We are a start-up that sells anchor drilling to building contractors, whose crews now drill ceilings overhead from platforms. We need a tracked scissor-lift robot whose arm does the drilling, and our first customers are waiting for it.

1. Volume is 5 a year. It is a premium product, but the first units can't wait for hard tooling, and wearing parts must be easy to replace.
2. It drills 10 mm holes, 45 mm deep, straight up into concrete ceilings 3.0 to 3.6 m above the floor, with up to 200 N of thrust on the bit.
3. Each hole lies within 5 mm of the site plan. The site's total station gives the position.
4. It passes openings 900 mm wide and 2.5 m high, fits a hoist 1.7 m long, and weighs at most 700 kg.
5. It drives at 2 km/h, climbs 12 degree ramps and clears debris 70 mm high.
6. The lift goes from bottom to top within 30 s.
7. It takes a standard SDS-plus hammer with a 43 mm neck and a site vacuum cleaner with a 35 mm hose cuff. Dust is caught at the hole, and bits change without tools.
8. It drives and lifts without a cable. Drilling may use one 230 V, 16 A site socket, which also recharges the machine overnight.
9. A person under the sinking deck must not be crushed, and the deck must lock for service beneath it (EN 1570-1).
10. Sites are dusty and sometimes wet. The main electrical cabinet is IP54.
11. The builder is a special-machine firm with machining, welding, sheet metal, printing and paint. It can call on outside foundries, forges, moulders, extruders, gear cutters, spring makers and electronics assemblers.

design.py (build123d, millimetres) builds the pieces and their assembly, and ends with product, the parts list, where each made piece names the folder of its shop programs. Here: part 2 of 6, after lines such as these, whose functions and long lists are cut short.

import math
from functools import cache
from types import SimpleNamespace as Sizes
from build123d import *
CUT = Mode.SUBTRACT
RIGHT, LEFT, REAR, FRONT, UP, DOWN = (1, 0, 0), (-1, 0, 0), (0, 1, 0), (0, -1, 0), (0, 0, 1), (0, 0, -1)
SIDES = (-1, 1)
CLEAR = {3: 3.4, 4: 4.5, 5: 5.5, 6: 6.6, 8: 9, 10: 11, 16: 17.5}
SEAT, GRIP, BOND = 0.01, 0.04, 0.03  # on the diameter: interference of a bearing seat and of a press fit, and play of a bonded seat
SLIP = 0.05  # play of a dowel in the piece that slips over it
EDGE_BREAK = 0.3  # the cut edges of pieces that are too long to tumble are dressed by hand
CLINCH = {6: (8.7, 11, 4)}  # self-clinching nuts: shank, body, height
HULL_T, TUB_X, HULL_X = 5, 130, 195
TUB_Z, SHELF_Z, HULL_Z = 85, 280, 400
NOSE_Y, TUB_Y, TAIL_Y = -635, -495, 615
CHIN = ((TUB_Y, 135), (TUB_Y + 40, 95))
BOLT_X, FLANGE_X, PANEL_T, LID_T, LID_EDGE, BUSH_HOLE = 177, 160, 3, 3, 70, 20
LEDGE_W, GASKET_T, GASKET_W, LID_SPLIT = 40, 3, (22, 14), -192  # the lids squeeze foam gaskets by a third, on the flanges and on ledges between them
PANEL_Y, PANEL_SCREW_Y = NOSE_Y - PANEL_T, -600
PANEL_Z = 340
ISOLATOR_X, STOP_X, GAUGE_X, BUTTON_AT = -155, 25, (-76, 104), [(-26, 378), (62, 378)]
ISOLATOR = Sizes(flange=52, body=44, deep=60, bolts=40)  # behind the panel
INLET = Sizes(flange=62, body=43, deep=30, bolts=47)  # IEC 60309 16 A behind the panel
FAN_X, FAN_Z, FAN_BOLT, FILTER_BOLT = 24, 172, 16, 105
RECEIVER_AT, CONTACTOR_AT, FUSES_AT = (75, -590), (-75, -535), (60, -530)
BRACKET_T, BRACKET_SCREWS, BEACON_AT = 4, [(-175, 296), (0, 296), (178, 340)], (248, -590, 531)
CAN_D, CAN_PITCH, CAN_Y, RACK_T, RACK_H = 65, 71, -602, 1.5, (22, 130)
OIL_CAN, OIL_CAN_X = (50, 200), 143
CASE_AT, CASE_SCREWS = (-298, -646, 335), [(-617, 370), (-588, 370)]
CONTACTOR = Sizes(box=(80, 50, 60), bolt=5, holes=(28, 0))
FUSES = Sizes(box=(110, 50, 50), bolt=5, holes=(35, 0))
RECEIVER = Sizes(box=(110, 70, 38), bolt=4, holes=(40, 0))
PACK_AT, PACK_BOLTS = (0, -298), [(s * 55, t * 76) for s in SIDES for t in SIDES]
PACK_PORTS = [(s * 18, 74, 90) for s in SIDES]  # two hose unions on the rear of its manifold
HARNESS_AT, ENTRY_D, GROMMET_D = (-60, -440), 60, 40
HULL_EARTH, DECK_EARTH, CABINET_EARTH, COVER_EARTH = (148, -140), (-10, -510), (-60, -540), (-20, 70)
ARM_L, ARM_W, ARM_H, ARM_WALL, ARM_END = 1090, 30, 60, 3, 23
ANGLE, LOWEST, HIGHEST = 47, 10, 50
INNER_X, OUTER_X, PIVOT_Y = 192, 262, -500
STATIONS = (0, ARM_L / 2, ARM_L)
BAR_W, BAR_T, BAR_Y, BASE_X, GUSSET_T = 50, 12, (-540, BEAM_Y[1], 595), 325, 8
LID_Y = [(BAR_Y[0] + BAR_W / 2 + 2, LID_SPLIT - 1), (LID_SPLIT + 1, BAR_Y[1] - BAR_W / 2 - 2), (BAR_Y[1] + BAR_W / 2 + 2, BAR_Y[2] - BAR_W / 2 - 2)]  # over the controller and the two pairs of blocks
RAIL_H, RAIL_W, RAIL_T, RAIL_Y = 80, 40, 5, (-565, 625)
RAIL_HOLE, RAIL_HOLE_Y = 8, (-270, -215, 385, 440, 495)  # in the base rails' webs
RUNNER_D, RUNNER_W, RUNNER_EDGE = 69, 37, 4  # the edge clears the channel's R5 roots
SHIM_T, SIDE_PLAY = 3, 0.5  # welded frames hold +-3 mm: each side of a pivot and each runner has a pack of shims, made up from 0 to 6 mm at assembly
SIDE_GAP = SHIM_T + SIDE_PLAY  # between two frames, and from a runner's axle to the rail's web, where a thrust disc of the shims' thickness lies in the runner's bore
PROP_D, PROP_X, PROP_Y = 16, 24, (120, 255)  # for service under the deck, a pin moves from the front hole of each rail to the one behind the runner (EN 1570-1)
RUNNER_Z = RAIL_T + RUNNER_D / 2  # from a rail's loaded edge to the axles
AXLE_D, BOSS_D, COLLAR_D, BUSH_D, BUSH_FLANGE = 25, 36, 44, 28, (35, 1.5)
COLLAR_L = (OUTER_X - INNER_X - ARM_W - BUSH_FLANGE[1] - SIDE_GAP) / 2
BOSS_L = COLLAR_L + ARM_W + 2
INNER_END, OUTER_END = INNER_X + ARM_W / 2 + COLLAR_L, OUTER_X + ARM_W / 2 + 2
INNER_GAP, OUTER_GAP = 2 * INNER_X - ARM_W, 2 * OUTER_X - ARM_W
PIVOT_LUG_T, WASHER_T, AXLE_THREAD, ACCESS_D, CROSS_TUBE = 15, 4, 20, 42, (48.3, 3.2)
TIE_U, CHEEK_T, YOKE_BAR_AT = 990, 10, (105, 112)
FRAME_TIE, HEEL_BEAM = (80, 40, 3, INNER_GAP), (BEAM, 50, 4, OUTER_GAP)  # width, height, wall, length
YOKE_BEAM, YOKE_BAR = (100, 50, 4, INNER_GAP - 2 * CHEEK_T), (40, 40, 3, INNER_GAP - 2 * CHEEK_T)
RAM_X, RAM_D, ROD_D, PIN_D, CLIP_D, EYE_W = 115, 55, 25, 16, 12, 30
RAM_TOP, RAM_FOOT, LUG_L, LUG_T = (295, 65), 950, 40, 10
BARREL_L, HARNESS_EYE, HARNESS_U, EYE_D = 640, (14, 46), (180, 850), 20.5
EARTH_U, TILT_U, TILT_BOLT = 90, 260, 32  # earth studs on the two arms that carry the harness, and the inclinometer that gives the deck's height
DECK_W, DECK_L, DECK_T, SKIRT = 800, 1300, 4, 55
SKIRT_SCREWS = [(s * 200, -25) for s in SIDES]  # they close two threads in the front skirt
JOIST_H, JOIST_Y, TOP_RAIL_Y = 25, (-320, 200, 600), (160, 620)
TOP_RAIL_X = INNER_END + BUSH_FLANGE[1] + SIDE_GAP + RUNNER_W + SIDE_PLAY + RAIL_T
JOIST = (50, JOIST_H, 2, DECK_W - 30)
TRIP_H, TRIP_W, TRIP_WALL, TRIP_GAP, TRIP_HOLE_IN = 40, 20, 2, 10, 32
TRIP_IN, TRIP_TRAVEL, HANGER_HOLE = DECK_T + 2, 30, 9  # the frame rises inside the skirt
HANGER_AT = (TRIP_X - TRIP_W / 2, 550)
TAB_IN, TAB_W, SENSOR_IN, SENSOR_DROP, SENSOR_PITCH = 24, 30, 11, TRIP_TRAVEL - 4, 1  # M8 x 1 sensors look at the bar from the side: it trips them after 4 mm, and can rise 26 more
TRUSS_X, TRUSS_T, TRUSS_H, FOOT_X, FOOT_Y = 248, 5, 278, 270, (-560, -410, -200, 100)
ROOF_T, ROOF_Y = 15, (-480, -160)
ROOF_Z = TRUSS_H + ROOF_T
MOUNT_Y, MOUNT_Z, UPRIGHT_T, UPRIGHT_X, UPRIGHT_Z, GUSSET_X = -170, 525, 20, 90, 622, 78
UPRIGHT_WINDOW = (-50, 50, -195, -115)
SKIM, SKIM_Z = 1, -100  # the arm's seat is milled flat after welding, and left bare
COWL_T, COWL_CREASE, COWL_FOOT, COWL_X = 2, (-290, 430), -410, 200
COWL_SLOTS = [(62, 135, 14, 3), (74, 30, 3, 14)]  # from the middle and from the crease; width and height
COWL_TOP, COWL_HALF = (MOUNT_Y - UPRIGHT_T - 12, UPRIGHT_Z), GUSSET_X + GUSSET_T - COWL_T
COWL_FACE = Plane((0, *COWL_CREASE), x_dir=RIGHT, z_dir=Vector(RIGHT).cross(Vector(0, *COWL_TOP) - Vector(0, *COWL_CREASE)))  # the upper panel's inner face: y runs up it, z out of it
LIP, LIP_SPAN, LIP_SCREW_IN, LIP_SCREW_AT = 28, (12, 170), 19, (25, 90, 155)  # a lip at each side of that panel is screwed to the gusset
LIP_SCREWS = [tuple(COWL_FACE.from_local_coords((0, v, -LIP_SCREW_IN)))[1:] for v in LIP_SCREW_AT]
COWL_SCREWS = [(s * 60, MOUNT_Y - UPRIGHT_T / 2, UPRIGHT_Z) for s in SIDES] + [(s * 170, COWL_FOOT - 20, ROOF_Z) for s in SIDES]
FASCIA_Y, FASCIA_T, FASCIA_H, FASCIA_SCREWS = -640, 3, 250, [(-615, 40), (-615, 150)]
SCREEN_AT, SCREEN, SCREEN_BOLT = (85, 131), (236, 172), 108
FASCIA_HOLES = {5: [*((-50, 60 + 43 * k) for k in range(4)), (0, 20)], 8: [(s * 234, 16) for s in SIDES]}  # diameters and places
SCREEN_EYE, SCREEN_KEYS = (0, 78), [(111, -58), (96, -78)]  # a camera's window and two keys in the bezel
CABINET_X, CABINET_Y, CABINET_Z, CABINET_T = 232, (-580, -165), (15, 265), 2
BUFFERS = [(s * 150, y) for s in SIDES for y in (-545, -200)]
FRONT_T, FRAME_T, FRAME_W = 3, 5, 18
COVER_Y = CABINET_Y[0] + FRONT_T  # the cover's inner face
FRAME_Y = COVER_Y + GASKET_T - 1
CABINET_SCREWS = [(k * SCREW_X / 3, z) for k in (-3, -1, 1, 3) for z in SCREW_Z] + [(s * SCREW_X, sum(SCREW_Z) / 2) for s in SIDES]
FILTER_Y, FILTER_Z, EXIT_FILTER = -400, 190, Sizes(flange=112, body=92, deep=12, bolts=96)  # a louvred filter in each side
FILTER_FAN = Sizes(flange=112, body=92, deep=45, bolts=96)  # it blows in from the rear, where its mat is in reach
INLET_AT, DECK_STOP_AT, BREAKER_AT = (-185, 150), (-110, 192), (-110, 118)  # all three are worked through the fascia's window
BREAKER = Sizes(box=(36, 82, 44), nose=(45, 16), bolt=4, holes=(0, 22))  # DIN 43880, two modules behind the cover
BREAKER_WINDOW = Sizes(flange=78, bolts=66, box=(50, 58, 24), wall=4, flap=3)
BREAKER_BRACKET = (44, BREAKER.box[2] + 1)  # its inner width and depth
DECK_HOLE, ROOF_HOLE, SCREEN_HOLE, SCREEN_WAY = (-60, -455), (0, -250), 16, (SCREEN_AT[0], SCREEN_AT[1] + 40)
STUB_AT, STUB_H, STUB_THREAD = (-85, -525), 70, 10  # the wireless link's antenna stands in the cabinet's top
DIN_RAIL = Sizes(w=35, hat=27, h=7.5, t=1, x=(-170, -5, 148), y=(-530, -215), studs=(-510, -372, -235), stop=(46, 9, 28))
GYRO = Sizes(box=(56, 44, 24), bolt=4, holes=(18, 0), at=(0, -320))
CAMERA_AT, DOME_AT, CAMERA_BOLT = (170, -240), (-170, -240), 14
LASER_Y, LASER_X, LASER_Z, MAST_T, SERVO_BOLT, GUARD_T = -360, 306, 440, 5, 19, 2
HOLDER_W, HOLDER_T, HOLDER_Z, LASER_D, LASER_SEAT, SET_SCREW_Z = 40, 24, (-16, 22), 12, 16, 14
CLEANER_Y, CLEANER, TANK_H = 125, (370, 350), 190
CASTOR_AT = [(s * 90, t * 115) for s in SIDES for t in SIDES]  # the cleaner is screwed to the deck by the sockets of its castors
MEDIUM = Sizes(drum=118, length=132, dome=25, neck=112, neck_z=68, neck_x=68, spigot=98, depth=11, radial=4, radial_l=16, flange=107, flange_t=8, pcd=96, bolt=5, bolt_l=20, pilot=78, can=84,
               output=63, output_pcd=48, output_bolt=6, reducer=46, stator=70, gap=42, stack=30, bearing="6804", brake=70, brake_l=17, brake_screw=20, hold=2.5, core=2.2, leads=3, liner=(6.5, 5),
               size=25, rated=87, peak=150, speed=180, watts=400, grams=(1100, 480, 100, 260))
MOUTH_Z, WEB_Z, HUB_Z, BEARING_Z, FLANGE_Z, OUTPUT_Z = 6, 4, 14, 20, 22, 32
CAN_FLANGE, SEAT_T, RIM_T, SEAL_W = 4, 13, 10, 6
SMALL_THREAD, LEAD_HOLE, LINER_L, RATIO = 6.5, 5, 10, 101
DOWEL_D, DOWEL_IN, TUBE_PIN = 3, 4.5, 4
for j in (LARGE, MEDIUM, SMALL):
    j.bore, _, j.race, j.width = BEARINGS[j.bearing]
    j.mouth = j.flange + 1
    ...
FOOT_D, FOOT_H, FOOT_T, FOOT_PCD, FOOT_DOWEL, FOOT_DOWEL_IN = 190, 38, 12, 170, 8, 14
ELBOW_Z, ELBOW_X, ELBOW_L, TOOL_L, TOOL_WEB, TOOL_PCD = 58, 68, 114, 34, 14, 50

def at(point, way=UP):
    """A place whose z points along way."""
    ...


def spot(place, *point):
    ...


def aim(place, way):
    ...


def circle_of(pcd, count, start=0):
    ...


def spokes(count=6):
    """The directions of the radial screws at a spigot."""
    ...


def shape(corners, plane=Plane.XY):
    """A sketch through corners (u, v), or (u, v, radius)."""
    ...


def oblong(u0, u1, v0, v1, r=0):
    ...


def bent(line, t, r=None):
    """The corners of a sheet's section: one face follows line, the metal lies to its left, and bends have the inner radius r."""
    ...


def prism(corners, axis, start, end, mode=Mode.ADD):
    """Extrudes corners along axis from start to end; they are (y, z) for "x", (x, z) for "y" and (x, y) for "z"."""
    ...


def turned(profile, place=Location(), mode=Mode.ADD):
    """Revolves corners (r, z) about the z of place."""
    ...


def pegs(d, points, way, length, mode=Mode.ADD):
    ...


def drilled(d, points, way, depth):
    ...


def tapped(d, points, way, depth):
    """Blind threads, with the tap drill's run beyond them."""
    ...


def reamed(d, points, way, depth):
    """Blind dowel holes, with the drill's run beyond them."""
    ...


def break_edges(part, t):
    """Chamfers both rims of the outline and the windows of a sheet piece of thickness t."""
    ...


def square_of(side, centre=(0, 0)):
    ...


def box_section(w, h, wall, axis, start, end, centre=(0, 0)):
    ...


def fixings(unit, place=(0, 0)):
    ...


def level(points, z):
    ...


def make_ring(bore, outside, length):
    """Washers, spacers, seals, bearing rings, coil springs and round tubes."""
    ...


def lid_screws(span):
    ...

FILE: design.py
def make_nose_plate(dressed=True):
    with BuildPart() as part:
        prism(bent([(CHIN[1][0] - 2, CHIN[1][1] + 2), CHIN[0], (TUB_Y, SHELF_Z), (NOSE_Y, SHELF_Z)], HULL_T), "x", -TUB_X, TUB_X)
        prism(bent([(CHIN[1][0] + 2.4, CHIN[1][1] - 2.4), (CHIN[1][0] - 2, CHIN[1][1] + 2)], HULL_T), "x", 2 * HULL_T + 1 - TUB_X, TUB_X - 2 * HULL_T - 1)  # tongue that meets the floor
        for s in SIDES:
            for k in (-1, 0, 1):
                long = 17 - 6 * abs(k)
                prism(oblong(s * FAN_X + k * 11 - 3, s * FAN_X + k * 11 + 3, FAN_Z - long, FAN_Z + long, 2), "y", TUB_Y - HULL_T, TUB_Y, CUT)
            drilled(CLEAR[4], [(x, TUB_Y, z) for x, z in square_of(2 * FAN_BOLT, (s * FAN_X, FAN_Z))], FRONT, HULL_T)
            drilled(CLEAR[5], [(s * FILTER_BOLT, TUB_Y, FAN_Z)], FRONT, HULL_T)
        for unit, place in ((RECEIVER, RECEIVER_AT), (CONTACTOR, CONTACTOR_AT), (FUSES, FUSES_AT)):
            drilled(CLEAR[unit.bolt], level(fixings(unit, place), SHELF_Z), DOWN, HULL_T)
        drilled(BUSH_HOLE, [(*RECEIVER_AT, SHELF_Z)], DOWN, HULL_T)
        if dressed:
            break_edges(part, HULL_T)
    return part.part


def make_tail_plate(dressed=True):
    half = [(TUB_X, TUB_Z, 10), (TUB_X, SHELF_Z - HULL_T, 3), (HULL_X, SHELF_Z - HULL_T, 10), (HULL_X, HULL_Z, 10)]
    with BuildPart() as part:
        prism(half + [(-x, z, r) for x, z, r in half[::-1]], "y", 0, HULL_T)
        for k in range(6):
            prism(oblong(-80, 80, 130 + 16 * k, 137 + 16 * k, 3), "y", 0, HULL_T, CUT)  # air outlet
        if dressed:
            break_edges(part, HULL_T)
    return part.part


def make_lid(span):
    with BuildPart() as part:
        prism(oblong(-HULL_X, HULL_X, *span, 4), "z", 0, LID_T)
        drilled(CLEAR[5], level(lid_screws(span), 0), UP, LID_T)
        if span == LID_Y[0]:
            drilled(CLINCH[6][0], [(PACK_AT[0] + x, PACK_AT[1] + y, 0) for x, y in PACK_BOLTS], UP, LID_T)
            drilled(ENTRY_D, [(*HARNESS_AT, 0)], UP, LID_T)
    return part.part


def make_gasket(span):
    (side, end), x, front, rear = GASKET_W, FLANGE_X + 2, span[0] + 2, span[1] - 2
    with BuildPart() as part:
        prism(oblong(-x - side, x + side, front, rear, 4), "z", 0, GASKET_T)
        prism(oblong(-x, x, front + end, rear - end, 4), "z", 0, GASKET_T, CUT)
        drilled(CLEAR[5], level(lid_screws(span), 0), UP, GASKET_T)
    return part.part


def make_control_panel(dressed=True):
    low, high, back = SHELF_Z - HULL_T - PANEL_T, HULL_Z + PANEL_T, RAIL_Y[0] - 2
    with BuildPart() as part:
        prism(bent([(back, high), (PANEL_Y - PANEL_T, high), (PANEL_Y - PANEL_T, low), (back, low)], PANEL_T), "x", -HULL_X - 5, HULL_X + 5)
        prism(oblong(-TUB_X - 10, TUB_X + 10, NOSE_Y + 9, back), "z", low, low + PANEL_T, CUT)
        drilled(CLEAR[5], [(s * BOLT_X, PANEL_SCREW_Y, low) for s in SIDES], UP, HULL_Z)
        for d, points in ((22.3, [(STOP_X, PANEL_Z), *BUTTON_AT]), (52.3, [(x, PANEL_Z) for x in GAUGE_X]), (CLINCH[6][0], BRACKET_SCREWS),
                          (ISOLATOR.body + 1, [(ISOLATOR_X, PANEL_Z)]), (CLEAR[4], square_of(ISOLATOR.bolts, (ISOLATOR_X, PANEL_Z)))):
            drilled(d, [(x, PANEL_Y, z) for x, z in points], FRONT, PANEL_T)
        if dressed:
            break_edges(part, PANEL_T)
    return part.part


def make_panel_part(kind):
    """Parts for a 22 mm or 52 mm panel hole; the panel's face is at z = 0."""
    profile = {"stop": [(0, -40), (11, -40), (11, 0), (15, 0), (15, 10), (10, 10), (10, 16), (22, 16), (22, 24, 2), (12, 30), (0, 30)], "button": [(0, -30), (11, -30), (11, 0), (14, 0), (14, 5), (10, 6), (10, 9), (0, 9)],
               "gauge": [(0, -42), (26, -42), (26, 0), (29, 0), (28, 6), (23, 6), (22, 2), (0, 2)]}[kind]
    with BuildPart() as part:
        turned(profile)
    return part.part


def flanged(unit):
    """The square flange of a power part, its four holes, and its body behind the panel's face at z = 0."""
    half = unit.flange / 2
    prism(oblong(-half, half, -half, half, 5), "z", 0, 5)
    pegs(unit.body, [(0, 0, 0)], DOWN, unit.deep)
    drilled(CLEAR[4], level(square_of(unit.bolts), 0), UP, 5)


def make_isolator():
    with BuildPart() as part:
        flanged(ISOLATOR)
        pegs(40, [(0, 0, 0)], UP, 16)
        prism(oblong(-22, 22, -6, 6, 3), "z", 16, 32)
    return part.part


def make_mains_inlet():
    with BuildPart() as part:
        flanged(INLET)
        turned([(0, 0), (25, 0), (25, 40), (21, 40), (21, 12), (0, 12)])
    return part.part


def make_fan(side=40):
    with BuildPart() as part:
        prism(oblong(-side / 2, side / 2, -side / 2, side / 2, 2), "z", 0, 15)
        turned(oblong(9, side / 2 - 1.5, 0, 15), mode=CUT)
        for turn in (0, 90):
            add(Rot(0, 0, turn) * Solid.make_box(side - 2, 2, 3, Plane((1 - side / 2, -1, 12))))
        drilled(4, level(square_of(2 * FAN_BOLT), 0), UP, 15)
    return part.part


def make_fan_filter():
    """A hood over both fans, with a mat behind its slotted back."""
    x, room = FILTER_BOLT + 9, FAN_X + 24
    with BuildPart() as part:
        prism(oblong(-x, x, -28, 28, 4), "y", 0, 30)
        prism(oblong(-room, room, -24, 24), "y", 0, 20, CUT)
        prism(oblong(12 - FILTER_BOLT, FILTER_BOLT - 12, -24, 24), "y", 16, 26, CUT)
        for k in range(-7, 8):
            prism(oblong(12 * k - 4, 12 * k + 4, -22, 22), "y", 26, 30, CUT)
        drilled(4, [(s * FAN_X, 8, 24) for s in SIDES], UP, 4)
        drilled(5, [(s * FILTER_BOLT, 0, 0) for s in SIDES], REAR, 15)
    return part.part


def make_beacon_bracket(dressed=True):
    face, (x, y, z) = PANEL_Y - PANEL_T, BEACON_AT
    with BuildPart() as part:
        prism(bent([(y + 50, z), (face - BRACKET_T, z), (face - BRACKET_T, 276), (face - 40, 276)], BRACKET_T), "x", -215, x + 52)
        prism([(-220, 305), (128, 305, 14), (x - 52, z - 14), (x - 52, z + 5), (-220, z + 5)], "y", face - 50, y + 60, CUT)
        prism([(208, 260), (208, 325, 30), (x + 24, z - 38, 20), (x + 52, z - 14), (x + 60, z - 14), (x + 60, 260)], "y", face - 50, face + 1, CUT)
        drilled(CLEAR[6], [(a, face, b) for a, b in BRACKET_SCREWS], FRONT, BRACKET_T)
        drilled(CLEAR[5], [(x + s * 30, y, z) for s in SIDES], DOWN, BRACKET_T)
        drilled(BUSH_HOLE, [BEACON_AT], DOWN, BRACKET_T)
        if dressed:
            break_edges(part, BRACKET_T)
    return part.part


def make_beacon_base():
    with BuildPart() as part:
        turned([(0, 0), (47, 0), (47, 18), (44, 26), (0, 26)])
        drilled(5, [(s * 30, 0, 0) for s in SIDES], UP, 15)
    return part.part


def make_beacon_lens():
    with BuildPart() as part:
        turned([(40, 0), (43, 0), (41, 90, 10), (0, 92), (0, 89), (38, 87, 7)])
    return part.part


def make_can_rack():
    half = CAN_D / 2 + RACK_T + 1
    with BuildPart() as part:
        prism(bent([(-half, RACK_H[0]), (-half, 0), (half, 0), (half, RACK_H[1])], RACK_T), "x", -HULL_X + 5, HULL_X - 5)
        drilled(CLEAR[5], [(s * BOLT_X, PANEL_SCREW_Y - CAN_Y, 0) for s in SIDES], UP, RACK_T)
    return part.part


def make_can_divider():
    half = CAN_D / 2 + 0.9
    with BuildPart() as part:
        prism([(-half, RACK_T, 3), (half, RACK_T, 3), (half, RACK_H[1]), (15, RACK_H[1], 6), (-half, RACK_H[0], 6)], "x", -RACK_T / 2, RACK_T / 2)
    return part.part


def make_spray_can():
    with BuildPart() as part:
        turned([(0, 0), (CAN_D / 2, 0, 2), (CAN_D / 2, 215, 3), (27, 220), (0, 220)])
    return part.part


def make_can_cap():
    with BuildPart() as part:
        turned([(0, 0), (27, 0), (25, 42, 18), (0, 42)])
    return part.part


def make_oil_can():
    d, h = OIL_CAN
    with BuildPart() as part:
        turned([(0, 0), (d / 2, 0, 2), (d / 2, h - 42), (d / 2 - 1.5, h - 40), (d / 2 - 1.5, h, 4), (0, h)])
    return part.part


def make_case_bracket():
    x, y, z = CASE_AT
    with BuildPart() as part:
        prism(bent([(x - 70, z - HULL_T), (-HULL_X, z - HULL_T), (-HULL_X, z + 60)], HULL_T), "y", NOSE_Y + 3, NOSE_Y + 62)
        drilled(CLEAR[5], [(-HULL_X, a, b) for a, b in CASE_SCREWS], LEFT, HULL_T)
        drilled(CLEAR[6], [(x + s * 45, PANEL_SCREW_Y - 10, z) for s in SIDES], DOWN, HULL_T)
    return part.part


def make_case():
    with BuildPart() as part:
        prism(oblong(-88, 88, -72, 72), "z", 0, 290)
        fillet(part.edges(), 24)
        prism(oblong(-90, 90, -14, -10), "z", 0, 292, CUT)  # the lid's seam
        prism(oblong(-85, 85, 3, 287, 22), "y", -14, -10)
        prism(oblong(-62, 62, 30, 160, 20), "y", -80, -60)
        prism(oblong(-10, 62, 190, 255, 12), "y", -77, -60)
        drilled(6, [(s * 45, PANEL_SCREW_Y - 10 - CASE_AT[1], 0) for s in SIDES], UP, 18)
    return part.part


def make_remote_case():
    with BuildPart() as part:
        prism(oblong(-95, 95, -65, 65, 22), "z", 0, 100)
        chamfer(part.edges().group_by(Axis.Z)[0], 12)
        for s in SIDES:
            prism([(-60, 70), (-60, 100), (-68, 100), (-68, 126), (-75, 126, 2), (-75, 82, 3)], "x", s * 50 - 16, s * 50 + 16)  # clips
        prism(bent([(93, 88), (150, 88), (162, 30), (93, 30)], 2, 14), "y", -14, 14)  # carrying strap
    return part.part


def make_remote_top():
    with BuildPart() as part:
        prism(oblong(-112, 112, -68, 68, 20), "z", 0, 30)
        for s in SIDES:
            prism([(s * 35, 30), (s * 75, 30), (s * 105, 78, 6), (s * 75, 84, 6)], "y", -60, -40)
            prism([(s * 35, 30), (s * 75, 30), (s * 105, 78, 6), (s * 75, 84, 6)], "y", 40, 60)
            turned([(0, 30), (18, 30), (6, 48), (6, 60), (11, 64), (11, 74, 4), (0, 76)], Pos(s * 45, 0, 0))
    return part.part


def make_antenna():
    with BuildPart() as part:
        turned([(0, 0), (15, 0), (15, 8), (7, 22), (5, 70), (3, 200), (0, 200)])
    return part.part


# Lift
def make_base_bar():
    with BuildPart() as part:
        prism(oblong(-BASE_X, BASE_X, -BAR_W / 2, BAR_W / 2), "z", 0, BAR_T)
        drilled(CLEAR[8], [(s * BOLT_X, 0, 0) for s in SIDES], UP, BAR_T)
    return part.part


def make_base_gusset():
    with BuildPart() as part:
        prism([(HULL_X + 2, 0), (BASE_X, 0), (BASE_X, -14, 4), (HULL_X + 22, -68, 4), (HULL_X + 2, -68)], "y", -GUSSET_T / 2, GUSSET_T / 2)
    return part.part


def make_rail(span, base=False):
    """A channel whose back is at x = 0 and which opens toward +x."""
    h, w, t = RAIL_H / 2, RAIL_W, RAIL_T
    with BuildPart() as part:
        prism([(0, h), (0, -h), (w, -h), (w, t - h), (t, t - h), (t, h - t), (w, h - t), (w, h)], "y", *span)
        if base:
            drilled(ACCESS_D, [(0, PIVOT_Y, 0)], RIGHT, t)
            chamfer(part.faces().filter_by(Axis.Y).edges() + part.edges().filter_by(GeomType.CIRCLE), EDGE_BREAK)
            drilled(RAIL_HOLE, [(0, y, 0) for y in RAIL_HOLE_Y], RIGHT, t)
            drilled(PROP_D + 0.5, [(PROP_X, y, h) for y in PROP_Y], DOWN, RAIL_H)
    return part.part


def make_prop_pin():
    """Its head lies on the rail at z = 0, and has a groove for the lanyard."""
    r, tip = PROP_D / 2, -RAIL_H - 8
    with BuildPart() as part:
        turned([(0, tip), (r - 2, tip), (r, tip + 3), (r, 0), (12, 0), (12, 5), (10, 5), (10, 8), (12, 8), (12, 15), (11, 16), (0, 16)])
    return part.part


def make_pivot_lug(foot, back, front):
    """A lug round a boss, standing foot below it."""
    with BuildPart() as part:
        prism([(front, -foot), (back, -foot), (back, 30, 26), (-26, 30, 20), (front, 8 - foot)], "x", -PIVOT_LUG_T / 2, PIVOT_LUG_T / 2)
        drilled(BOSS_D + 0.3, [(-PIVOT_LUG_T / 2, 0, 0)], RIGHT, PIVOT_LUG_T)
    return part.part


def make_base_lug():
    return make_pivot_lug(RUNNER_Z, 30, -60)


def make_deck_lug():
    return make_pivot_lug(RUNNER_Z + JOIST_H, 30, -50)


def make_scissor_arm():
    with BuildPart() as part:
        box_section(ARM_W, ARM_H, ARM_WALL, "y", -ARM_END, ARM_L + ARM_END)
        chamfer(part.faces().filter_by(Axis.Y).edges(), EDGE_BREAK)
        drilled(BOSS_D, [(-ARM_W / 2, u, 0) for u in STATIONS], RIGHT, ARM_W)
    return part.part


def make_harness_tie():
    """A tie round a scissor arm, with an eye for the harness."""
    x, z = HARNESS_EYE
    with BuildPart() as part:
        prism(oblong(-ARM_W / 2 - 1.5, ARM_W / 2 + 1.5, -ARM_H / 2 - 1.5, ARM_H / 2 + 1.5, 6), "y", -4, 4)
        prism(oblong(x - 7, x - 2, ARM_H / 2, z), "y", -4, 4)
        pegs(EYE_D + 3.5, [(x, -4, z)], REAR, 8)
        drilled(EYE_D, [(x, -4, z)], REAR, 8)
        prism(oblong(-ARM_W / 2, ARM_W / 2, -ARM_H / 2, ARM_H / 2, 1.5 * ARM_WALL), "y", -4, 4, CUT)
    return part.part


def make_inclinometer():
    with BuildPart() as part:
        prism(oblong(-18, 18, -TILT_BOLT - 9, TILT_BOLT + 9, 8), "z", 0, 4)
        prism(oblong(-18, 18, -22, 22, 4), "z", 0, 18)
        drilled(CLEAR[6], [(0, s * TILT_BOLT, 0) for s in SIDES], UP, 4)
    return part.part


def make_boss(bore):
    r = BOSS_D / 2 - 0.05
    with BuildPart() as part:
        turned([(bore / 2 + 0.5, 0), (COLLAR_D / 2 - 1, 0), (COLLAR_D / 2, 1), (COLLAR_D / 2, COLLAR_L), (r, COLLAR_L), (r, BOSS_L - 0.5), (r - 0.5, BOSS_L), (bore / 2, BOSS_L), (bore / 2, 0.5)])
    return part.part


def make_inner_boss():
    return make_boss(BUSH_D)


def make_outer_boss():
    return make_boss(AXLE_D + 0.25)


def make_pivot_bush():
    d, t = BUSH_FLANGE
    with BuildPart() as part:
        turned([(AXLE_D / 2 + 0.06, -t), (d / 2, -t), (d / 2, 0), (BUSH_D / 2 + GRIP, 0), (BUSH_D / 2 + GRIP, 30), (AXLE_D / 2 + 0.06, 30)])
    return part.part


def make_axle(half, ends=False):
    with BuildPart() as part:
        pegs(AXLE_D, [(0, 0, -half)], UP, 2 * half)
        for s in SIDES if ends else ():
            tapped(8, [(0, 0, s * half)], (0, 0, -s), AXLE_THREAD)
    return part.part


def make_pivot_axle():
    return make_axle(OUTER_END, True)


def make_lower_runner_axle():
    return make_axle(BASE_X - RAIL_T - SIDE_GAP)


def make_upper_runner_axle():
    return make_axle(TOP_RAIL_X - RAIL_T - SIDE_GAP)


def make_axle_washer():
    return make_ring(CLEAR[8], 38, WASHER_T)


def make_thrust_disc():
    with BuildPart() as part:
        turned(oblong(0, AXLE_D / 2, 0, SHIM_T))
    return part.part


def make_runner():
    r, bore = RUNNER_D / 2, AXLE_D / 2 + 0.15
    with BuildPart() as part:
        turned([(bore, 0), (r - RUNNER_EDGE, 0), (r, RUNNER_EDGE), (r, RUNNER_W - 1), (r - 1, RUNNER_W), (bore, RUNNER_W)])
    return part.part


def make_cross_tube():
    d, wall = CROSS_TUBE
    return make_ring(d - 2 * wall, d, INNER_GAP)


def make_box_beam(w, h, wall, length):
    with BuildPart() as part:
        box_section(w, h, wall, "x", -length / 2, length / 2)
    return part.part


def make_frame_tie():
    return make_box_beam(*FRAME_TIE)


def make_heel_beam():
    return make_box_beam(*HEEL_BEAM)


def make_yoke_beam():
    return make_box_beam(*YOKE_BEAM)


def make_yoke_bar():
    return make_box_beam(*YOKE_BAR)


def make_yoke_cheek():
    with BuildPart() as part:
        prism([(60, -20, 6), (290, -20, 6), (290, 70, 15), (260, 100, 15), (135, 142, 10), (75, 142, 12), (60, 60, 20)], "x", -CHEEK_T / 2, CHEEK_T / 2)
    return part.part


def make_ram_lug():
    with BuildPart() as part:
        prism([(-LUG_L, -19), (19, -19, 18), (19, 19, 18), (-LUG_L, 19)], "x", -LUG_T / 2, LUG_T / 2)
        drilled(PIN_D + 0.3, [(-LUG_T / 2, 0, 0)], RIGHT, LUG_T)
    return part.part


CLEVIS = EYE_W / 2 + 0.5 + LUG_T  # from a cylinder's middle to the outside of its lugs


def make_ram_pin():
    r, end = PIN_D / 2, CLEVIS + 0.3
    with BuildPart() as part:
        turned([(0, -CLEVIS - 4), (11, -CLEVIS - 4), (11, -CLEVIS), (r, -CLEVIS), (r, end), (CLIP_D / 2, end), (CLIP_D / 2, end + 1.35), (r, end + 1.35), (r, end + 4), (r - 1, end + 5), (0, end + 5)])  # groove for DIN 6799 12
    return part.part


def make_clip():
    with BuildPart() as part:
        turned(oblong(CLIP_D / 2, 11.5, 0, 1.3))
        prism(oblong(-5.2, 5.2, 0, 12), "z", 0, 1.3, CUT)
    return part.part


def ram_length(angle):
    """From eye to eye, with the scissor arms at that angle."""
    return (Vector(0, *RAM_TOP).rotate(Axis.X, 2 * angle) - Vector(0, RAM_FOOT, 0)).length


RAM_L = ram_length(ANGLE)
RAM_RANGE = [math.ceil(ram_length(LOWEST) - RAM_L), math.floor(ram_length(HIGHEST) - RAM_L)]
PISTON_Z, PISTON_L = BARREL_L - 40 - RAM_RANGE[1], 40  # the piston's upper face
RAM_PORT = (0, -38, PISTON_Z - PISTON_L + RAM_RANGE[0] + 10)  # it faces the power pack


def eye(z):
    pegs(40, [(-EYE_W / 2, 0, z)], RIGHT, EYE_W)
    drilled(PIN_D + 0.2, [(-EYE_W / 2, 0, z)], RIGHT, EYE_W)


def make_ram_barrel():
    floor, gland = PISTON_Z - PISTON_L + RAM_RANGE[0], PISTON_Z + RAM_RANGE[1]
    with BuildPart() as part:
        turned([(0, 12), (13, 12), (13, 28), (RAM_D / 2, 36), (RAM_D / 2, BARREL_L - 2), (RAM_D / 2 - 2, BARREL_L), (ROD_D / 2 + 0.05, BARREL_L), (ROD_D / 2 + 0.05, gland), (20, gland), (20, floor), (0, floor)])
        eye(0)
        pegs(20, [RAM_PORT], REAR, 14)
    return part.part


def make_ram_rod():
    with BuildPart() as part:
        turned([(0, PISTON_Z - PISTON_L), (19.95, PISTON_Z - PISTON_L), (19.95, PISTON_Z), (ROD_D / 2, PISTON_Z), (ROD_D / 2, RAM_L - 12), (0, RAM_L - 12)])
        eye(RAM_L)
    return part.part


def make_power_pack():
    with BuildPart() as part:
        prism(oblong(-35, 35, -62, 62, 5), "z", 0, 130)
        turned([(0, -165), (64, -165, 12), (64, -35), (0, -35)], at((0, 0, 66), RIGHT))
        turned([(0, 35), (50, 35), (50, 160, 8), (0, 160)], at((0, 0, 66), RIGHT))
        pegs(30, [(-110, 0, 120)], UP, 18)
        pegs(32, [(0, -62, 90)], FRONT, 50)
        pegs(18, PACK_PORTS, FRONT, 12)
        prism(oblong(-68, 68, -88, 88, 8), "z", 0, 6)
        drilled(CLEAR[6], level(PACK_BOLTS, 0), UP, 6)
    return part.part


def make_deck(dressed=True):
    x, y, gap = DECK_W / 2, DECK_L / 2, 2 * DECK_T
    with BuildPart() as part:
        prism(bent([(x, -SKIRT), (x, 0), (-x, 0), (-x, -SKIRT)], DECK_T), "y", gap - y + 1, y - gap - 1)
        prism(bent([(y, -SKIRT), (y, 0), (-y, 0), (-y, -SKIRT)], DECK_T), "x", gap - x + 1, x - gap - 1)
        drilled(CLEAR[8], [(s * FOOT_X, v, 0) for s in SIDES for v in FOOT_Y], DOWN, DECK_T)
        drilled(CLEAR[6], level(BUFFERS, 0), DOWN, DECK_T)
        drilled(CLEAR[8], [(u, CLEANER_Y + v, 0) for u, v in CASTOR_AT], DOWN, DECK_T)
        drilled(GROMMET_D, [(*DECK_HOLE, 0)], DOWN, DECK_T)
        drilled(6, [(*DECK_EARTH, 0)], DOWN, DECK_T)
        drilled(5, [(u, -y, v) for u, v in SKIRT_SCREWS], REAR, DECK_T)
        if dressed:
            break_edges(part, DECK_T)
    return part.part


def make_deck_joist():
    return make_box_beam(*JOIST)


def make_hanger_tab():
    with BuildPart() as part:
        prism(oblong(-TAB_IN, DECK_W / 2 - DECK_T - HANGER_AT[0], -TAB_W / 2, TAB_W / 2, 2), "z", 0, LUG_T)
        drilled(6, [(0, 0, 0)], UP, LUG_T)
    return part.part


def make_sensor_tab():
    with BuildPart() as part:
        prism(oblong(-TAB_W / 2, TAB_W / 2, -SENSOR_DROP - 12, LUG_T, 2), "x", -LUG_T, 0)
        drilled(8, [(0, 0, -SENSOR_DROP)], LEFT, LUG_T)
    return part.part

def make_trip_bar(length, hung):
    """A mitred bar along y whose outer face is at x = 0."""
    with BuildPart() as part:
        box_section(TRIP_W, TRIP_H, TRIP_WALL, "y", -length / 2, length / 2, (-TRIP_W / 2, 0))
        for s in SIDES:
            prism([(1, s * (length / 2 + 1)), (-30, s * (length / 2 - 30)), (-30, s * (length / 2 + 1))], "z", -TRIP_H, TRIP_H, CUT)
            if hung:
                drilled(HANGER_HOLE, [(-TRIP_W / 2, s * HANGER_AT[1], -TRIP_H / 2)], UP, TRIP_H)
            else:
                drilled(HANGER_HOLE, [(0, s * (length / 2 - TRIP_HOLE_IN), 0)], LEFT, TRIP_WALL)  # the welded frame's vents
    return part.part


def make_shoulder_screw():
    length = TRIP_H + TRIP_TRAVEL
    with BuildPart() as part:
        turned([(0, -10), (3, -10), (3, 0), (4, 0), (4, length), (6.5, length), (6.5, length + 5.5), (0, length + 5.5)])
    return part.part


@cache
def make_pin(d, length):
    with BuildPart() as part:
        turned([(0, 0), (d / 2 - 0.5, 0), (d / 2, 0.5), (d / 2, length - 0.5), (d / 2 - 0.5, length), (0, length)])
    return part.part


# Support frame and cabinet
def make_truss(hand, dressed=True):
    x, front, rear = TRUSS_X - TRUSS_T, FASCIA_Y + 8, 285
    windows = ([(-598, 35), (-530, 35), (-530, 228), (-598, 170)], [(-500, 70), (-360, 250), (-500, 250)], [(-480, 35), (-335, 35), (-335, 222)], [(-305, 35), (-225, 35), (-225, 250), (-305, 250)],
               [(-192, 35), (150, 35), (150, 70), (-192, 240)], [(185, 35), (255, 35), (185, 66)])
    with BuildPart() as part:
        prism(bent([(x, TRUSS_H), (x, 0), (FOOT_X + 16, 0)], TRUSS_T, 8), "y", front, rear)
        prism([(front, 175), (ROOF_Y[0] - 20, TRUSS_H), (front, TRUSS_H)], "x", x, TRUSS_X, CUT)
        prism([(ROOF_Y[1] - 40, TRUSS_H), (200, 88, 20), (rear, 80), (rear, TRUSS_H)], "x", x, TRUSS_X, CUT)
        prism(oblong(front, front + 45, 0, 14), "x", x, FOOT_X + 20, CUT)
        for corners in windows:
            prism([(*c, 6) for c in corners], "x", x, TRUSS_X, CUT)
        drilled(CLEAR[8], [(FOOT_X, y, 0) for y in FOOT_Y], UP, TRUSS_T)
        drilled(5, [(x, y, z) for y, z in FASCIA_SCREWS], RIGHT, TRUSS_T)
        if dressed:
            break_edges(part, TRUSS_T)
        if hand < 0:
            mirror(about=Plane.YZ, mode=Mode.REPLACE)
    return part.part


def camera_holes(place):
    return [(place[0] + s * CAMERA_BOLT, place[1]) for s in SIDES]


def make_roof_plate(dressed=True):
    with BuildPart() as part:
        prism(oblong(-TRUSS_X, TRUSS_X, *ROOF_Y, 6), "z", 0, ROOF_T)
        drilled(5, [(x, y, 0) for x, y, _ in COWL_SCREWS[2:]], UP, ROOF_T)
        drilled(CLEAR[4], level(camera_holes(CAMERA_AT) + camera_holes(DOME_AT) + fixings(GYRO, GYRO.at), 0), UP, ROOF_T)
        drilled(GROMMET_D, [(*ROOF_HOLE, 0)], UP, ROOF_T)
        if dressed:
            break_edges(part, ROOF_T)
    return part.part


def make_upright(skim=SKIM, dressed=True):
    with BuildPart() as part:
        prism([(-UPRIGHT_X, ROOF_Z - MOUNT_Z), (UPRIGHT_X, ROOF_Z - MOUNT_Z), (UPRIGHT_X, UPRIGHT_Z - MOUNT_Z, 5), (-UPRIGHT_X, UPRIGHT_Z - MOUNT_Z, 5)], "y", -UPRIGHT_T, 0)
        prism(oblong(*UPRIGHT_WINDOW, 20), "y", -UPRIGHT_T, 0, CUT)
        if dressed:
            break_edges(part, UPRIGHT_T)
        drilled(8, [(x, 0, z) for x, z in circle_of(FOOT_PCD, 4, 45)], FRONT, UPRIGHT_T)  # arm foot: four M8 and two 8 mm dowels on a 170 circle
        if skim:
            prism(oblong(-UPRIGHT_X, UPRIGHT_X, SKIM_Z, UPRIGHT_Z - MOUNT_Z), "y", -skim, 0, CUT)
            chamfer(part.faces().filter_by(Axis.Y).sort_by(Axis.Y)[1].outer_wire().edges().sort_by(Axis.Z)[1:], EDGE_BREAK)
            drilled(FOOT_DOWEL, [(x, -skim, z) for x, z in circle_of(FOOT_PCD, 2, 90)], FRONT, FOOT_DOWEL_IN)
        drilled(GROMMET_D, [(0, 0, 0)], FRONT, UPRIGHT_T)
        tapped(5, [(x, y - MOUNT_Y, z - MOUNT_Z) for x, y, z in COWL_SCREWS[:2]], DOWN, 13)
    return part.part


def make_gusset(dressed=True):
    back = MOUNT_Y - UPRIGHT_T
    with BuildPart() as part:
        prism([(back, ROOF_Z), (back, UPRIGHT_Z - 12), (back - 8, UPRIGHT_Z - 12), (COWL_CREASE[0] + 7, COWL_CREASE[1] - 4, 30), (COWL_FOOT + 22, ROOF_Z + 10), (COWL_FOOT + 22, ROOF_Z)], "x", -GUSSET_T / 2, GUSSET_T / 2)
        prism([(back - 22, 400, 6), (back - 22, 520, 5), (back - 80, 400, 6)], "x", -GUSSET_T / 2, GUSSET_T / 2, CUT)
        prism([(back - 22, 320, 6), (back - 22, 375, 6), (back - 105, 375, 6), (back - 152, 320, 6)], "x", -GUSSET_T / 2, GUSSET_T / 2, CUT)
        drilled(5, [(-GUSSET_T / 2, y, z) for y, z in LIP_SCREWS], RIGHT, GUSSET_T)
        if dressed:
            break_edges(part, GUSSET_T)
    return part.part


def make_cowl(dressed=True):
    foot, crease, side = Vector(0, COWL_FOOT, ROOF_Z), Vector(0, *COWL_CREASE), GUSSET_X + GUSSET_T
    slope, long = Plane(foot, x_dir=RIGHT, z_dir=Vector(RIGHT).cross(crease - foot)), (crease - foot).length
    section = Plane(COWL_FACE.from_local_coords((0, LIP_SPAN[0], 0)), x_dir=RIGHT, z_dir=-COWL_FACE.y_dir)
    with BuildPart() as lips:
        extrude(shape(bent([(-side, -LIP), (-side, 0), (side, 0), (side, -LIP)], COWL_T), section), amount=LIP_SPAN[1] - LIP_SPAN[0], dir=COWL_FACE.y_dir)
        for s in SIDES:
            drilled(CLEAR[5], [(s * side, y, z) for y, z in LIP_SCREWS], (s, 0, 0), COWL_T)
        if dressed:
            break_edges(lips, COWL_T)
    with BuildPart() as part:
        prism(bent([(COWL_FOOT - 34, ROOF_Z), (COWL_FOOT, ROOF_Z), COWL_CREASE, COWL_TOP, (MOUNT_Y - 1, UPRIGHT_Z)], COWL_T, 4), "x", -COWL_X, COWL_X)
        for s in SIDES:
            extrude(shape([(s * COWL_X, 14), (s * COWL_HALF, long - 8), (s * COWL_HALF, 600), (s * 300, 600), (s * 300, 14)], slope), amount=200, both=True, mode=CUT)
        if dressed:
            break_edges(part, COWL_T)
        add(lips.part)
        for s in SIDES:
            for u, v, w, h in COWL_SLOTS:
                extrude(shape(oblong(s * u - w / 2, s * u + w / 2, v - h / 2, v + h / 2, 1), COWL_FACE), amount=2 * COWL_T, both=True, mode=CUT)
        for x, y, z in COWL_SCREWS:
            drilled(CLEAR[5], [(x, y, z)], UP, COWL_T)
    return part.part


def make_fascia(dressed=True):
    x, (u, v), gap = TRUSS_X + FASCIA_T, SCREEN_AT, 2 * FASCIA_T + 1
    with BuildPart() as part:
        prism(bent([(-x, FASCIA_Y + 38), (-x, FASCIA_Y), (x, FASCIA_Y), (x, FASCIA_Y + 38)], FASCIA_T), "z", 2, FASCIA_H - gap)
        prism(bent([(FASCIA_Y + 38, FASCIA_H), (FASCIA_Y, FASCIA_H), (FASCIA_Y, 2)], FASCIA_T), "x", gap - x, x - gap)
        prism(oblong(-218, -66, 80, 213, 10), "y", FASCIA_Y, FASCIA_Y + FASCIA_T, CUT)
        prism(oblong(u - 98, u + 98, v - 74, v + 74, 3), "y", FASCIA_Y, FASCIA_Y + FASCIA_T, CUT)
        drilled(CLEAR[4], [(u + s * SCREEN_BOLT, FASCIA_Y, v + t * 60) for s in SIDES for t in SIDES], REAR, FASCIA_T)
        drilled(CLEAR[5], [(-x, y, z) for y, z in FASCIA_SCREWS], RIGHT, 2 * x)
        for d, points in FASCIA_HOLES.items():
            drilled(d, [(a, FASCIA_Y, b) for a, b in points], REAR, FASCIA_T)
        if dressed:
            break_edges(part, FASCIA_T)
    return part.part


def make_screen_frame():
    w, h = SCREEN
    with BuildPart() as part:
        prism(oblong(-w / 2, w / 2, -h / 2, h / 2, 5), "y", -12, 0)
        prism(oblong(-97, 97, -73, 73, 3), "y", 0, 38)
        prism(oblong(14 - w / 2, w / 2 - 14, 17 - h / 2, h / 2 - 17), "y", -12, -9, CUT)
        drilled(4, [(s * SCREEN_BOLT, 0, t * 60) for s in SIDES for t in SIDES], FRONT, 8)
        drilled(4, [(SCREEN_EYE[0], -12, SCREEN_EYE[1])], REAR, 1)
        pegs(9, [(x, -12, z) for x, z in SCREEN_KEYS], FRONT, 1.5)
    return part.part


def make_screen_glass():
    w, h = SCREEN
    with BuildPart() as part:
        prism(oblong(15.2 - w / 2, w / 2 - 15.2, 18.2 - h / 2, h / 2 - 18.2), "y", -11, -9)
    return part.part


def flange_holes(unit, place, wall):
    """The hole for a flanged unit's body and those for its four screws, through a wall that lies under the z = 0 of place."""
    drilled(unit.body + 1, [spot(place, 0, 0, 0)], aim(place, DOWN), wall)
    drilled(CLEAR[4], [spot(place, x, y, 0) for x, y in square_of(unit.bolts)], aim(place, DOWN), wall)


def make_cabinet_body():
    """Floor and sides; the sides' upper rear corners follow the bend of the top."""
    (low, high), x, t = CABINET_Z, CABINET_X, CABINET_T
    front, rear = FRAME_Y + FRAME_T, CABINET_Y[1] - t
    with BuildPart() as part:
        prism(bent([(-x, high - t), (-x, low), (x, low), (x, high - t)], t), "y", front, rear)
        prism([(front, low), (rear, low), (rear, high - t, t), (front, high - t)], "x", -x, x, Mode.INTERSECT)
        drilled(6, [(*CABINET_EARTH, low)], UP, t)
        drilled(4, [(u, v, low) for u in DIN_RAIL.x for v in DIN_RAIL.studs], UP, t)
        drilled(CLEAR[6], level(BUFFERS, low), UP, t)
        drilled(GROMMET_D, [(*DECK_HOLE, low)], UP, t)
        for s in SIDES:
            flange_holes(EXIT_FILTER, on_side(s), t)
    return part.part


def make_cabinet_top(dressed=True):
    """Top and rear; the rear's lower corners follow the bends of the body."""
    (low, high), x, t = CABINET_Z, CABINET_X, CABINET_T
    front, rear = FRAME_Y + FRAME_T, CABINET_Y[1]
    with BuildPart() as part:
        prism(bent([(rear, low), (rear, high), (front, high)], t), "x", -x, x)
        prism([(-x, low, 2 * t), (x, low, 2 * t), (x, high), (-x, high)], "y", front, rear, Mode.INTERSECT)
        drilled(GROMMET_D, [(*ROOF_HOLE, high)], DOWN, t)
        drilled(8.4, [(*STUB_AT, high)], DOWN, t)
        flange_holes(FILTER_FAN, ON_REAR, t)
        if dressed:
            break_edges(part, CABINET_T)
    return part.part


def cabinet_outline(inset=0):
    return oblong(inset - CABINET_X, CABINET_X - inset, CABINET_Z[0] + inset, CABINET_Z[1] - inset, 2 * CABINET_T)


def cabinet_rim(inset, front, t, hole):
    prism(cabinet_outline(inset), "y", front, front + t)
    prism(cabinet_outline(FRAME_W - inset), "y", front, front + t, CUT)
    drilled(hole, [(x, front, z) for x, z in CABINET_SCREWS], REAR, t)


def make_cabinet_frame(dressed=True):
    with BuildPart() as part:
        cabinet_rim(0, FRAME_Y, FRAME_T, 4)
        if dressed:
            break_edges(part, FRAME_T)
    return part.part


def make_cabinet_gasket():
    with BuildPart() as part:
        cabinet_rim(1, FRAME_Y - GASKET_T, GASKET_T, CLEAR[4])
    return part.part


def make_cabinet_cover(dressed=True):
    front, (u, v), w, h = CABINET_Y[0], BREAKER_AT, BREAKER.box[0] + 2, BREAKER.nose[0] + 2
    with BuildPart() as part:
        prism(cabinet_outline(), "y", front, COVER_Y)
        prism(oblong(u - w / 2, u + w / 2, v - h / 2, v + h / 2, 1.5), "y", front, COVER_Y, CUT)
        flange_holes(INLET, on_front(INLET_AT), FRONT_T)
        for d, points in ((22.3, [DECK_STOP_AT]), (SCREEN_HOLE, [SCREEN_WAY]), (6, [COVER_EARTH]), (CLEAR[4], CABINET_SCREWS + square_of(BREAKER_WINDOW.bolts, BREAKER_AT))):
            drilled(d, [(x, front, z) for x, z in points], REAR, FRONT_T)
        if dressed:
            break_edges(part, FRONT_T)
    return part.part


def make_louvred_filter(unit):
    """Its louvres lie along x."""
    half = unit.bolts / 2 - 7
    with BuildPart() as part:
        flanged(unit)
        for k in range(-4, 5):
            prism([(10 * k - 4, 1.5), (10 * k + 4, 5), (10 * k - 4, 5)], "x", -half, half, CUT)
    return part.part


def make_mains_breaker():
    """Its back is at z = 0; its nose carries the lever and the test button."""
    (l, w, h), (nose, out) = BREAKER.box, BREAKER.nose
    with BuildPart() as part:
        prism(oblong(-l / 2, l / 2, -w / 2, w / 2, 1), "z", 0, h)
        prism(oblong(-l / 2, l / 2, -nose / 2, nose / 2, 1), "z", h, h + out)
        prism(oblong(-15, 1, -6, 4, 1), "z", h + out, h + out + 8)
        pegs(8, [(10, 10, h + out)], UP, 2)
        drilled(BREAKER.bolt, level(fixings(BREAKER), 0), UP, 3 * BREAKER.bolt)
    return part.part


def make_breaker_bracket():
    """Its feet lie on the cover's inner face, at z = 0, under the nuts of the window."""
    (w, deep), half, t = BREAKER_BRACKET, BREAKER_WINDOW.flange / 2, CABINET_T
    with BuildPart() as part:
        prism(bent([(half, 0), (w / 2, 0), (w / 2, -deep), (-w / 2, -deep), (-w / 2, 0), (-half, 0)], t), "y", -half, half)
        drilled(CLEAR[4], level(square_of(BREAKER_WINDOW.bolts), 0), DOWN, t)
        drilled(CLEAR[BREAKER.bolt], level(fixings(BREAKER), -deep), DOWN, t)
    return part.part


FLAP_HINGE = (BREAKER_WINDOW.box[1] / 2 + 3, BREAKER_WINDOW.box[2] + BREAKER_WINDOW.flap / 2)


def make_breaker_window():
    b = BREAKER_WINDOW
    (l, w, h), half, (y, z) = b.box, b.flange / 2, FLAP_HINGE
    with BuildPart() as part:
        prism(oblong(-half, half, -half, half, 5), "z", 0, 5)
        prism(oblong(-l / 2, l / 2, -w / 2, w / 2, 4), "z", 0, h)
        prism(oblong(b.wall - l / 2, l / 2 - b.wall, b.wall - w / 2, w / 2 - b.wall, 1), "z", 0, h, CUT)
        for s in SIDES:
            prism([(w / 2 + 0.2, 5), (y + 3, 5), (y + 3, z + 3, 2), (w / 2 + 0.2, z + 3, 2)], "x", s * 18 - 3, s * 18 + 3)
        drilled(2.1, [(-l / 2, y, z)], RIGHT, l)
        drilled(CLEAR[4], level(square_of(b.bolts), 0), UP, 5)
    return part.part


def make_breaker_flap():
    (l, w, h), t, (y, z) = BREAKER_WINDOW.box, BREAKER_WINDOW.flap, FLAP_HINGE
    with BuildPart() as part:
        prism(oblong(-l / 2, l / 2, -w / 2, w / 2 - 2, 4), "z", h, h + t)
        prism(oblong(-14.8, 14.8, -w / 2 - 7, y, 3), "z", h, h + t)  # thumb tab and hinge leaf
        pegs(5, [(-14.8, y, z)], RIGHT, 29.6)
        pegs(2, [(-21, y, z)], RIGHT, 42)
    return part.part


def make_stub_antenna():
    with BuildPart() as part:
        turned([(0, -STUB_THREAD), (4, -STUB_THREAD), (4, 0), (8, 0), (8, 4), (5.5, 8), (4, STUB_H, 3), (0, STUB_H)])
    return part.part


def make_camera():
    with BuildPart() as part:
        prism(oblong(-24, 24, -22, 22, 4), "z", 0, 50)
        turned([(0, 50), (17, 50), (17, 88), (14, 88), (12, 84), (0, 84)])
        drilled(4, level(camera_holes((0, 0)), 0), UP, 12)
    return part.part


def make_dome_camera():
    with BuildPart() as part:
        turned([(0, 0), (58, 0), (58, 150, 56), (0, 150)])
        drilled(4, level(camera_holes((0, 0)), 0), UP, 12)
    return part.part


def make_laser_mast():
    x, z = LASER_X, LASER_Z
    with BuildPart() as part:
        prism([(172, ROOF_Z), (TRUSS_X - 4, ROOF_Z), (TRUSS_X + 2, 375, 20), (x - 34, z - 36, 10), (x + 34, z - 36, 5), (x + 34, z + 36, 5), (255, z + 40, 25), (212, 440, 40), (178, 370, 60)], "y", -MAST_T / 2, MAST_T / 2)
        prism([(194, 320, 6), (226, 320, 6), (232, 425, 5), (198, 368, 20)], "y", -MAST_T / 2, MAST_T / 2, CUT)
        drilled(24, [(x, -MAST_T / 2, z)], REAR, MAST_T)
        drilled(CLEAR[4], [(x + s * SERVO_BOLT, -MAST_T / 2, z) for s in SIDES], REAR, MAST_T)
    return part.part


def make_laser_guard():
    with BuildPart() as part:
        prism(bent([(-55, -44), (GUARD_T, -44), (GUARD_T, 44), (-55, 44)], GUARD_T), "x", -33, 33)
        prism(oblong(-26, 26, -36, -12, 4), "z", 40, 44, CUT)
        drilled(24, [(0, 0, 0)], REAR, GUARD_T)
        drilled(CLEAR[4], [(s * SERVO_BOLT, 0, 0) for s in SIDES], REAR, GUARD_T)
    return part.part


def make_servo_case():
    with BuildPart() as part:
        prism(oblong(-24, 24, -24, 24, 4), "y", 0, 36)
        drilled(10, [(0, 0, 0)], REAR, 12)
        drilled(4, [(s * SERVO_BOLT, 0, 0) for s in SIDES], REAR, 12)
    return part.part


HORN_L, HORN_BOLT = GUARD_T + MAST_T + 6, 7
HOLDER = oblong(-HOLDER_W / 2, HOLDER_W / 2, -HOLDER_T, 0, 3)


def make_servo_horn():
    with BuildPart() as part:
        turned([(0, -11.9), (4.95, -11.9), (4.95, 0.1), (11, 0.1), (11, HORN_L), (0, HORN_L)], at((0, 0, 0), FRONT))
        drilled(3, [(s * HORN_BOLT, -HORN_L, 0) for s in SIDES], REAR, 9)
    return part.part


def make_laser_holder():
    with BuildPart() as part:
        prism(HOLDER, "z", *HOLDER_Z)
        drilled(LASER_D + 0.1, [(0, -HOLDER_T / 2, HOLDER_Z[1])], DOWN, LASER_SEAT)
        drilled(LEAD_HOLE, [(0, -HOLDER_T / 2, HOLDER_Z[0])], UP, HOLDER_Z[1] - HOLDER_Z[0])
        drilled(CLEAR[3], [(s * HORN_BOLT, 0, 0) for s in SIDES], FRONT, HOLDER_T)
        drilled(4, [(0, -HOLDER_T, SET_SCREW_Z)], REAR, HOLDER_T / 2)
    return part.part


def cleaner_rows(rows):
    w, l = CLEANER
    return [shape(oblong(inset - w / 2, w / 2 - inset, inset + drop - l / 2, l / 2 - inset, 110 - 0.7 * inset), Plane.XY.offset(z)) for z, inset, drop in rows]


def make_cleaner_tank():
    with BuildPart() as part:
        loft(cleaner_rows([(0, 12, 0), (TANK_H, 0, 0)]))
        loft(cleaner_rows([(4, 16, 0), (TANK_H, 4, 0)]), mode=CUT)
        pegs(24, level(CASTOR_AT, 0), UP, 22)
        drilled(8, level(CASTOR_AT, 0), UP, 18)
        pegs(56, [(0, CLEANER[1] / 2 - 6, 140)], REAR, 40)
        drilled(40, [(0, CLEANER[1] / 2 - 12, 140)], REAR, 50)
    return part.part


def make_cleaner_head():
    with BuildPart() as part:
        loft(cleaner_rows([(0, 0, 0), (50, 2, 10), (100, 12, 18), (145, 32, 20), (178, 58, 16), (196, 88, 10)]))
        for s in SIDES:
            prism(oblong(-35, 35, 2, 70, 8), "x", s * (CLEANER[0] / 2 - 1) - 8, s * (CLEANER[0] / 2 - 1) + 8)  # latches
        prism(oblong(-70, 70, -40, 20, 14), "z", 176, 200, CUT)
        prism(oblong(-80, 80, -20, 0, 4), "z", 186, 200)  # handle
    return part.part


# Arm
def radial_holes(j, neck, place):
    """Countersunk holes through a neck whose mating face is the z = 0 of place, and which lies toward -z, and the hole for the spigot's dowel."""
    drilled(DOWEL_D + SLIP, [spot(place, *j.dowel, 0)], aim(place, DOWN), DOWEL_IN)
    for way in spokes():
        head = j.radial * 1.12
        turned([(0, 2), (head, 2), (head, 0), (CLEAR[j.radial] / 2, CLEAR[j.radial] / 2 - head), (CLEAR[j.radial] / 2, -(neck - j.spigot) / 2 - 1), (0, -(neck - j.spigot) / 2 - 1)],
               place * at(way * neck / 2 + Vector(0, 0, -(j.depth + 1) / 2), way), CUT)


def spigot(j):
    """The corners of a spigot below z = 0, from its bore outward."""
    r = j.spigot / 2 - 0.05
    return [(j.spigot / 2 - 9, -j.depth), (r - 0.5, -j.depth), (r, 0.5 - j.depth), (r, 0)]


def spigot_threads(j):
    for way in spokes():
        drilled(j.radial, [way * (j.spigot / 2 - 10) + Vector(0, 0, -(j.depth + 1) / 2)], way, 10)


def neck_seat(j, place):
    r = j.spigot / 2
    turned([(0, 0), (r + 0.5, 0), (r, -0.5), (r, -j.depth - 0.5), (0, -j.depth - 0.5)], place, CUT)


def neck_place(z, x):
    return Location(Plane((x, 0, z), x_dir=UP, z_dir=RIGHT))


def housing_inside(j, stock=0):
    """The room in a housing, less so much stock on its machined faces."""
    inside, pilot, lip, back, rim = j.mouth / 2, j.can / 2 + 0.1 - stock, j.drum / 2 - 8.5, j.seat + SEAT_T, j.length - RIM_T
    with BuildPart() as part:
        pegs(j.spigot - 6, [(0, 0, j.neck_z)], RIGHT, j.neck_x)
        prism(oblong(0, j.neck_x, -j.drum, j.drum), "z", 0, back, CUT)
        turned([(0, MOUTH_Z), (inside - stock, MOUTH_Z), (inside - stock, j.seat - stock, stock), (pilot, j.seat - stock), (pilot, back), (inside, back, 3), (inside, rim - 3), (lip, rim), (lip, j.length), (0, j.length)])
    return part.part


def make_housing(j):
    inside, room = j.mouth / 2, housing_inside(j)
    with BuildPart() as part:
        turned(oblong(0, j.drum / 2, MOUTH_Z, j.length))
        pegs(j.neck, [(0, 0, j.neck_z)], RIGHT, j.neck_x)
        add(room, mode=CUT)
        turned([(0, MOUTH_Z), (inside + 0.5, MOUTH_Z), (inside, MOUTH_Z + 0.5), (0, MOUTH_Z + 0.5)], mode=CUT)
        neck_seat(j, neck_place(j.neck_z, j.neck_x))
        radial_holes(j, j.neck, neck_place(j.neck_z, j.neck_x))
        drilled(j.bolt, level(circle_of(j.pcd, 6, 30), j.seat), UP, SEAT_T)
        reamed(DOWEL_D, [(-j.pcd / 2, 0, j.seat)], UP, DOWEL_IN)
        tapped(3, level(circle_of(j.cap_pcd, 3, 60), j.length), DOWN, SMALL_THREAD)
    return part.part


ELBOW_PROFILE = [(0, 0), (MEDIUM.neck / 2, 0), (MEDIUM.neck / 2, ELBOW_L, 10), (0, ELBOW_L + 3)]
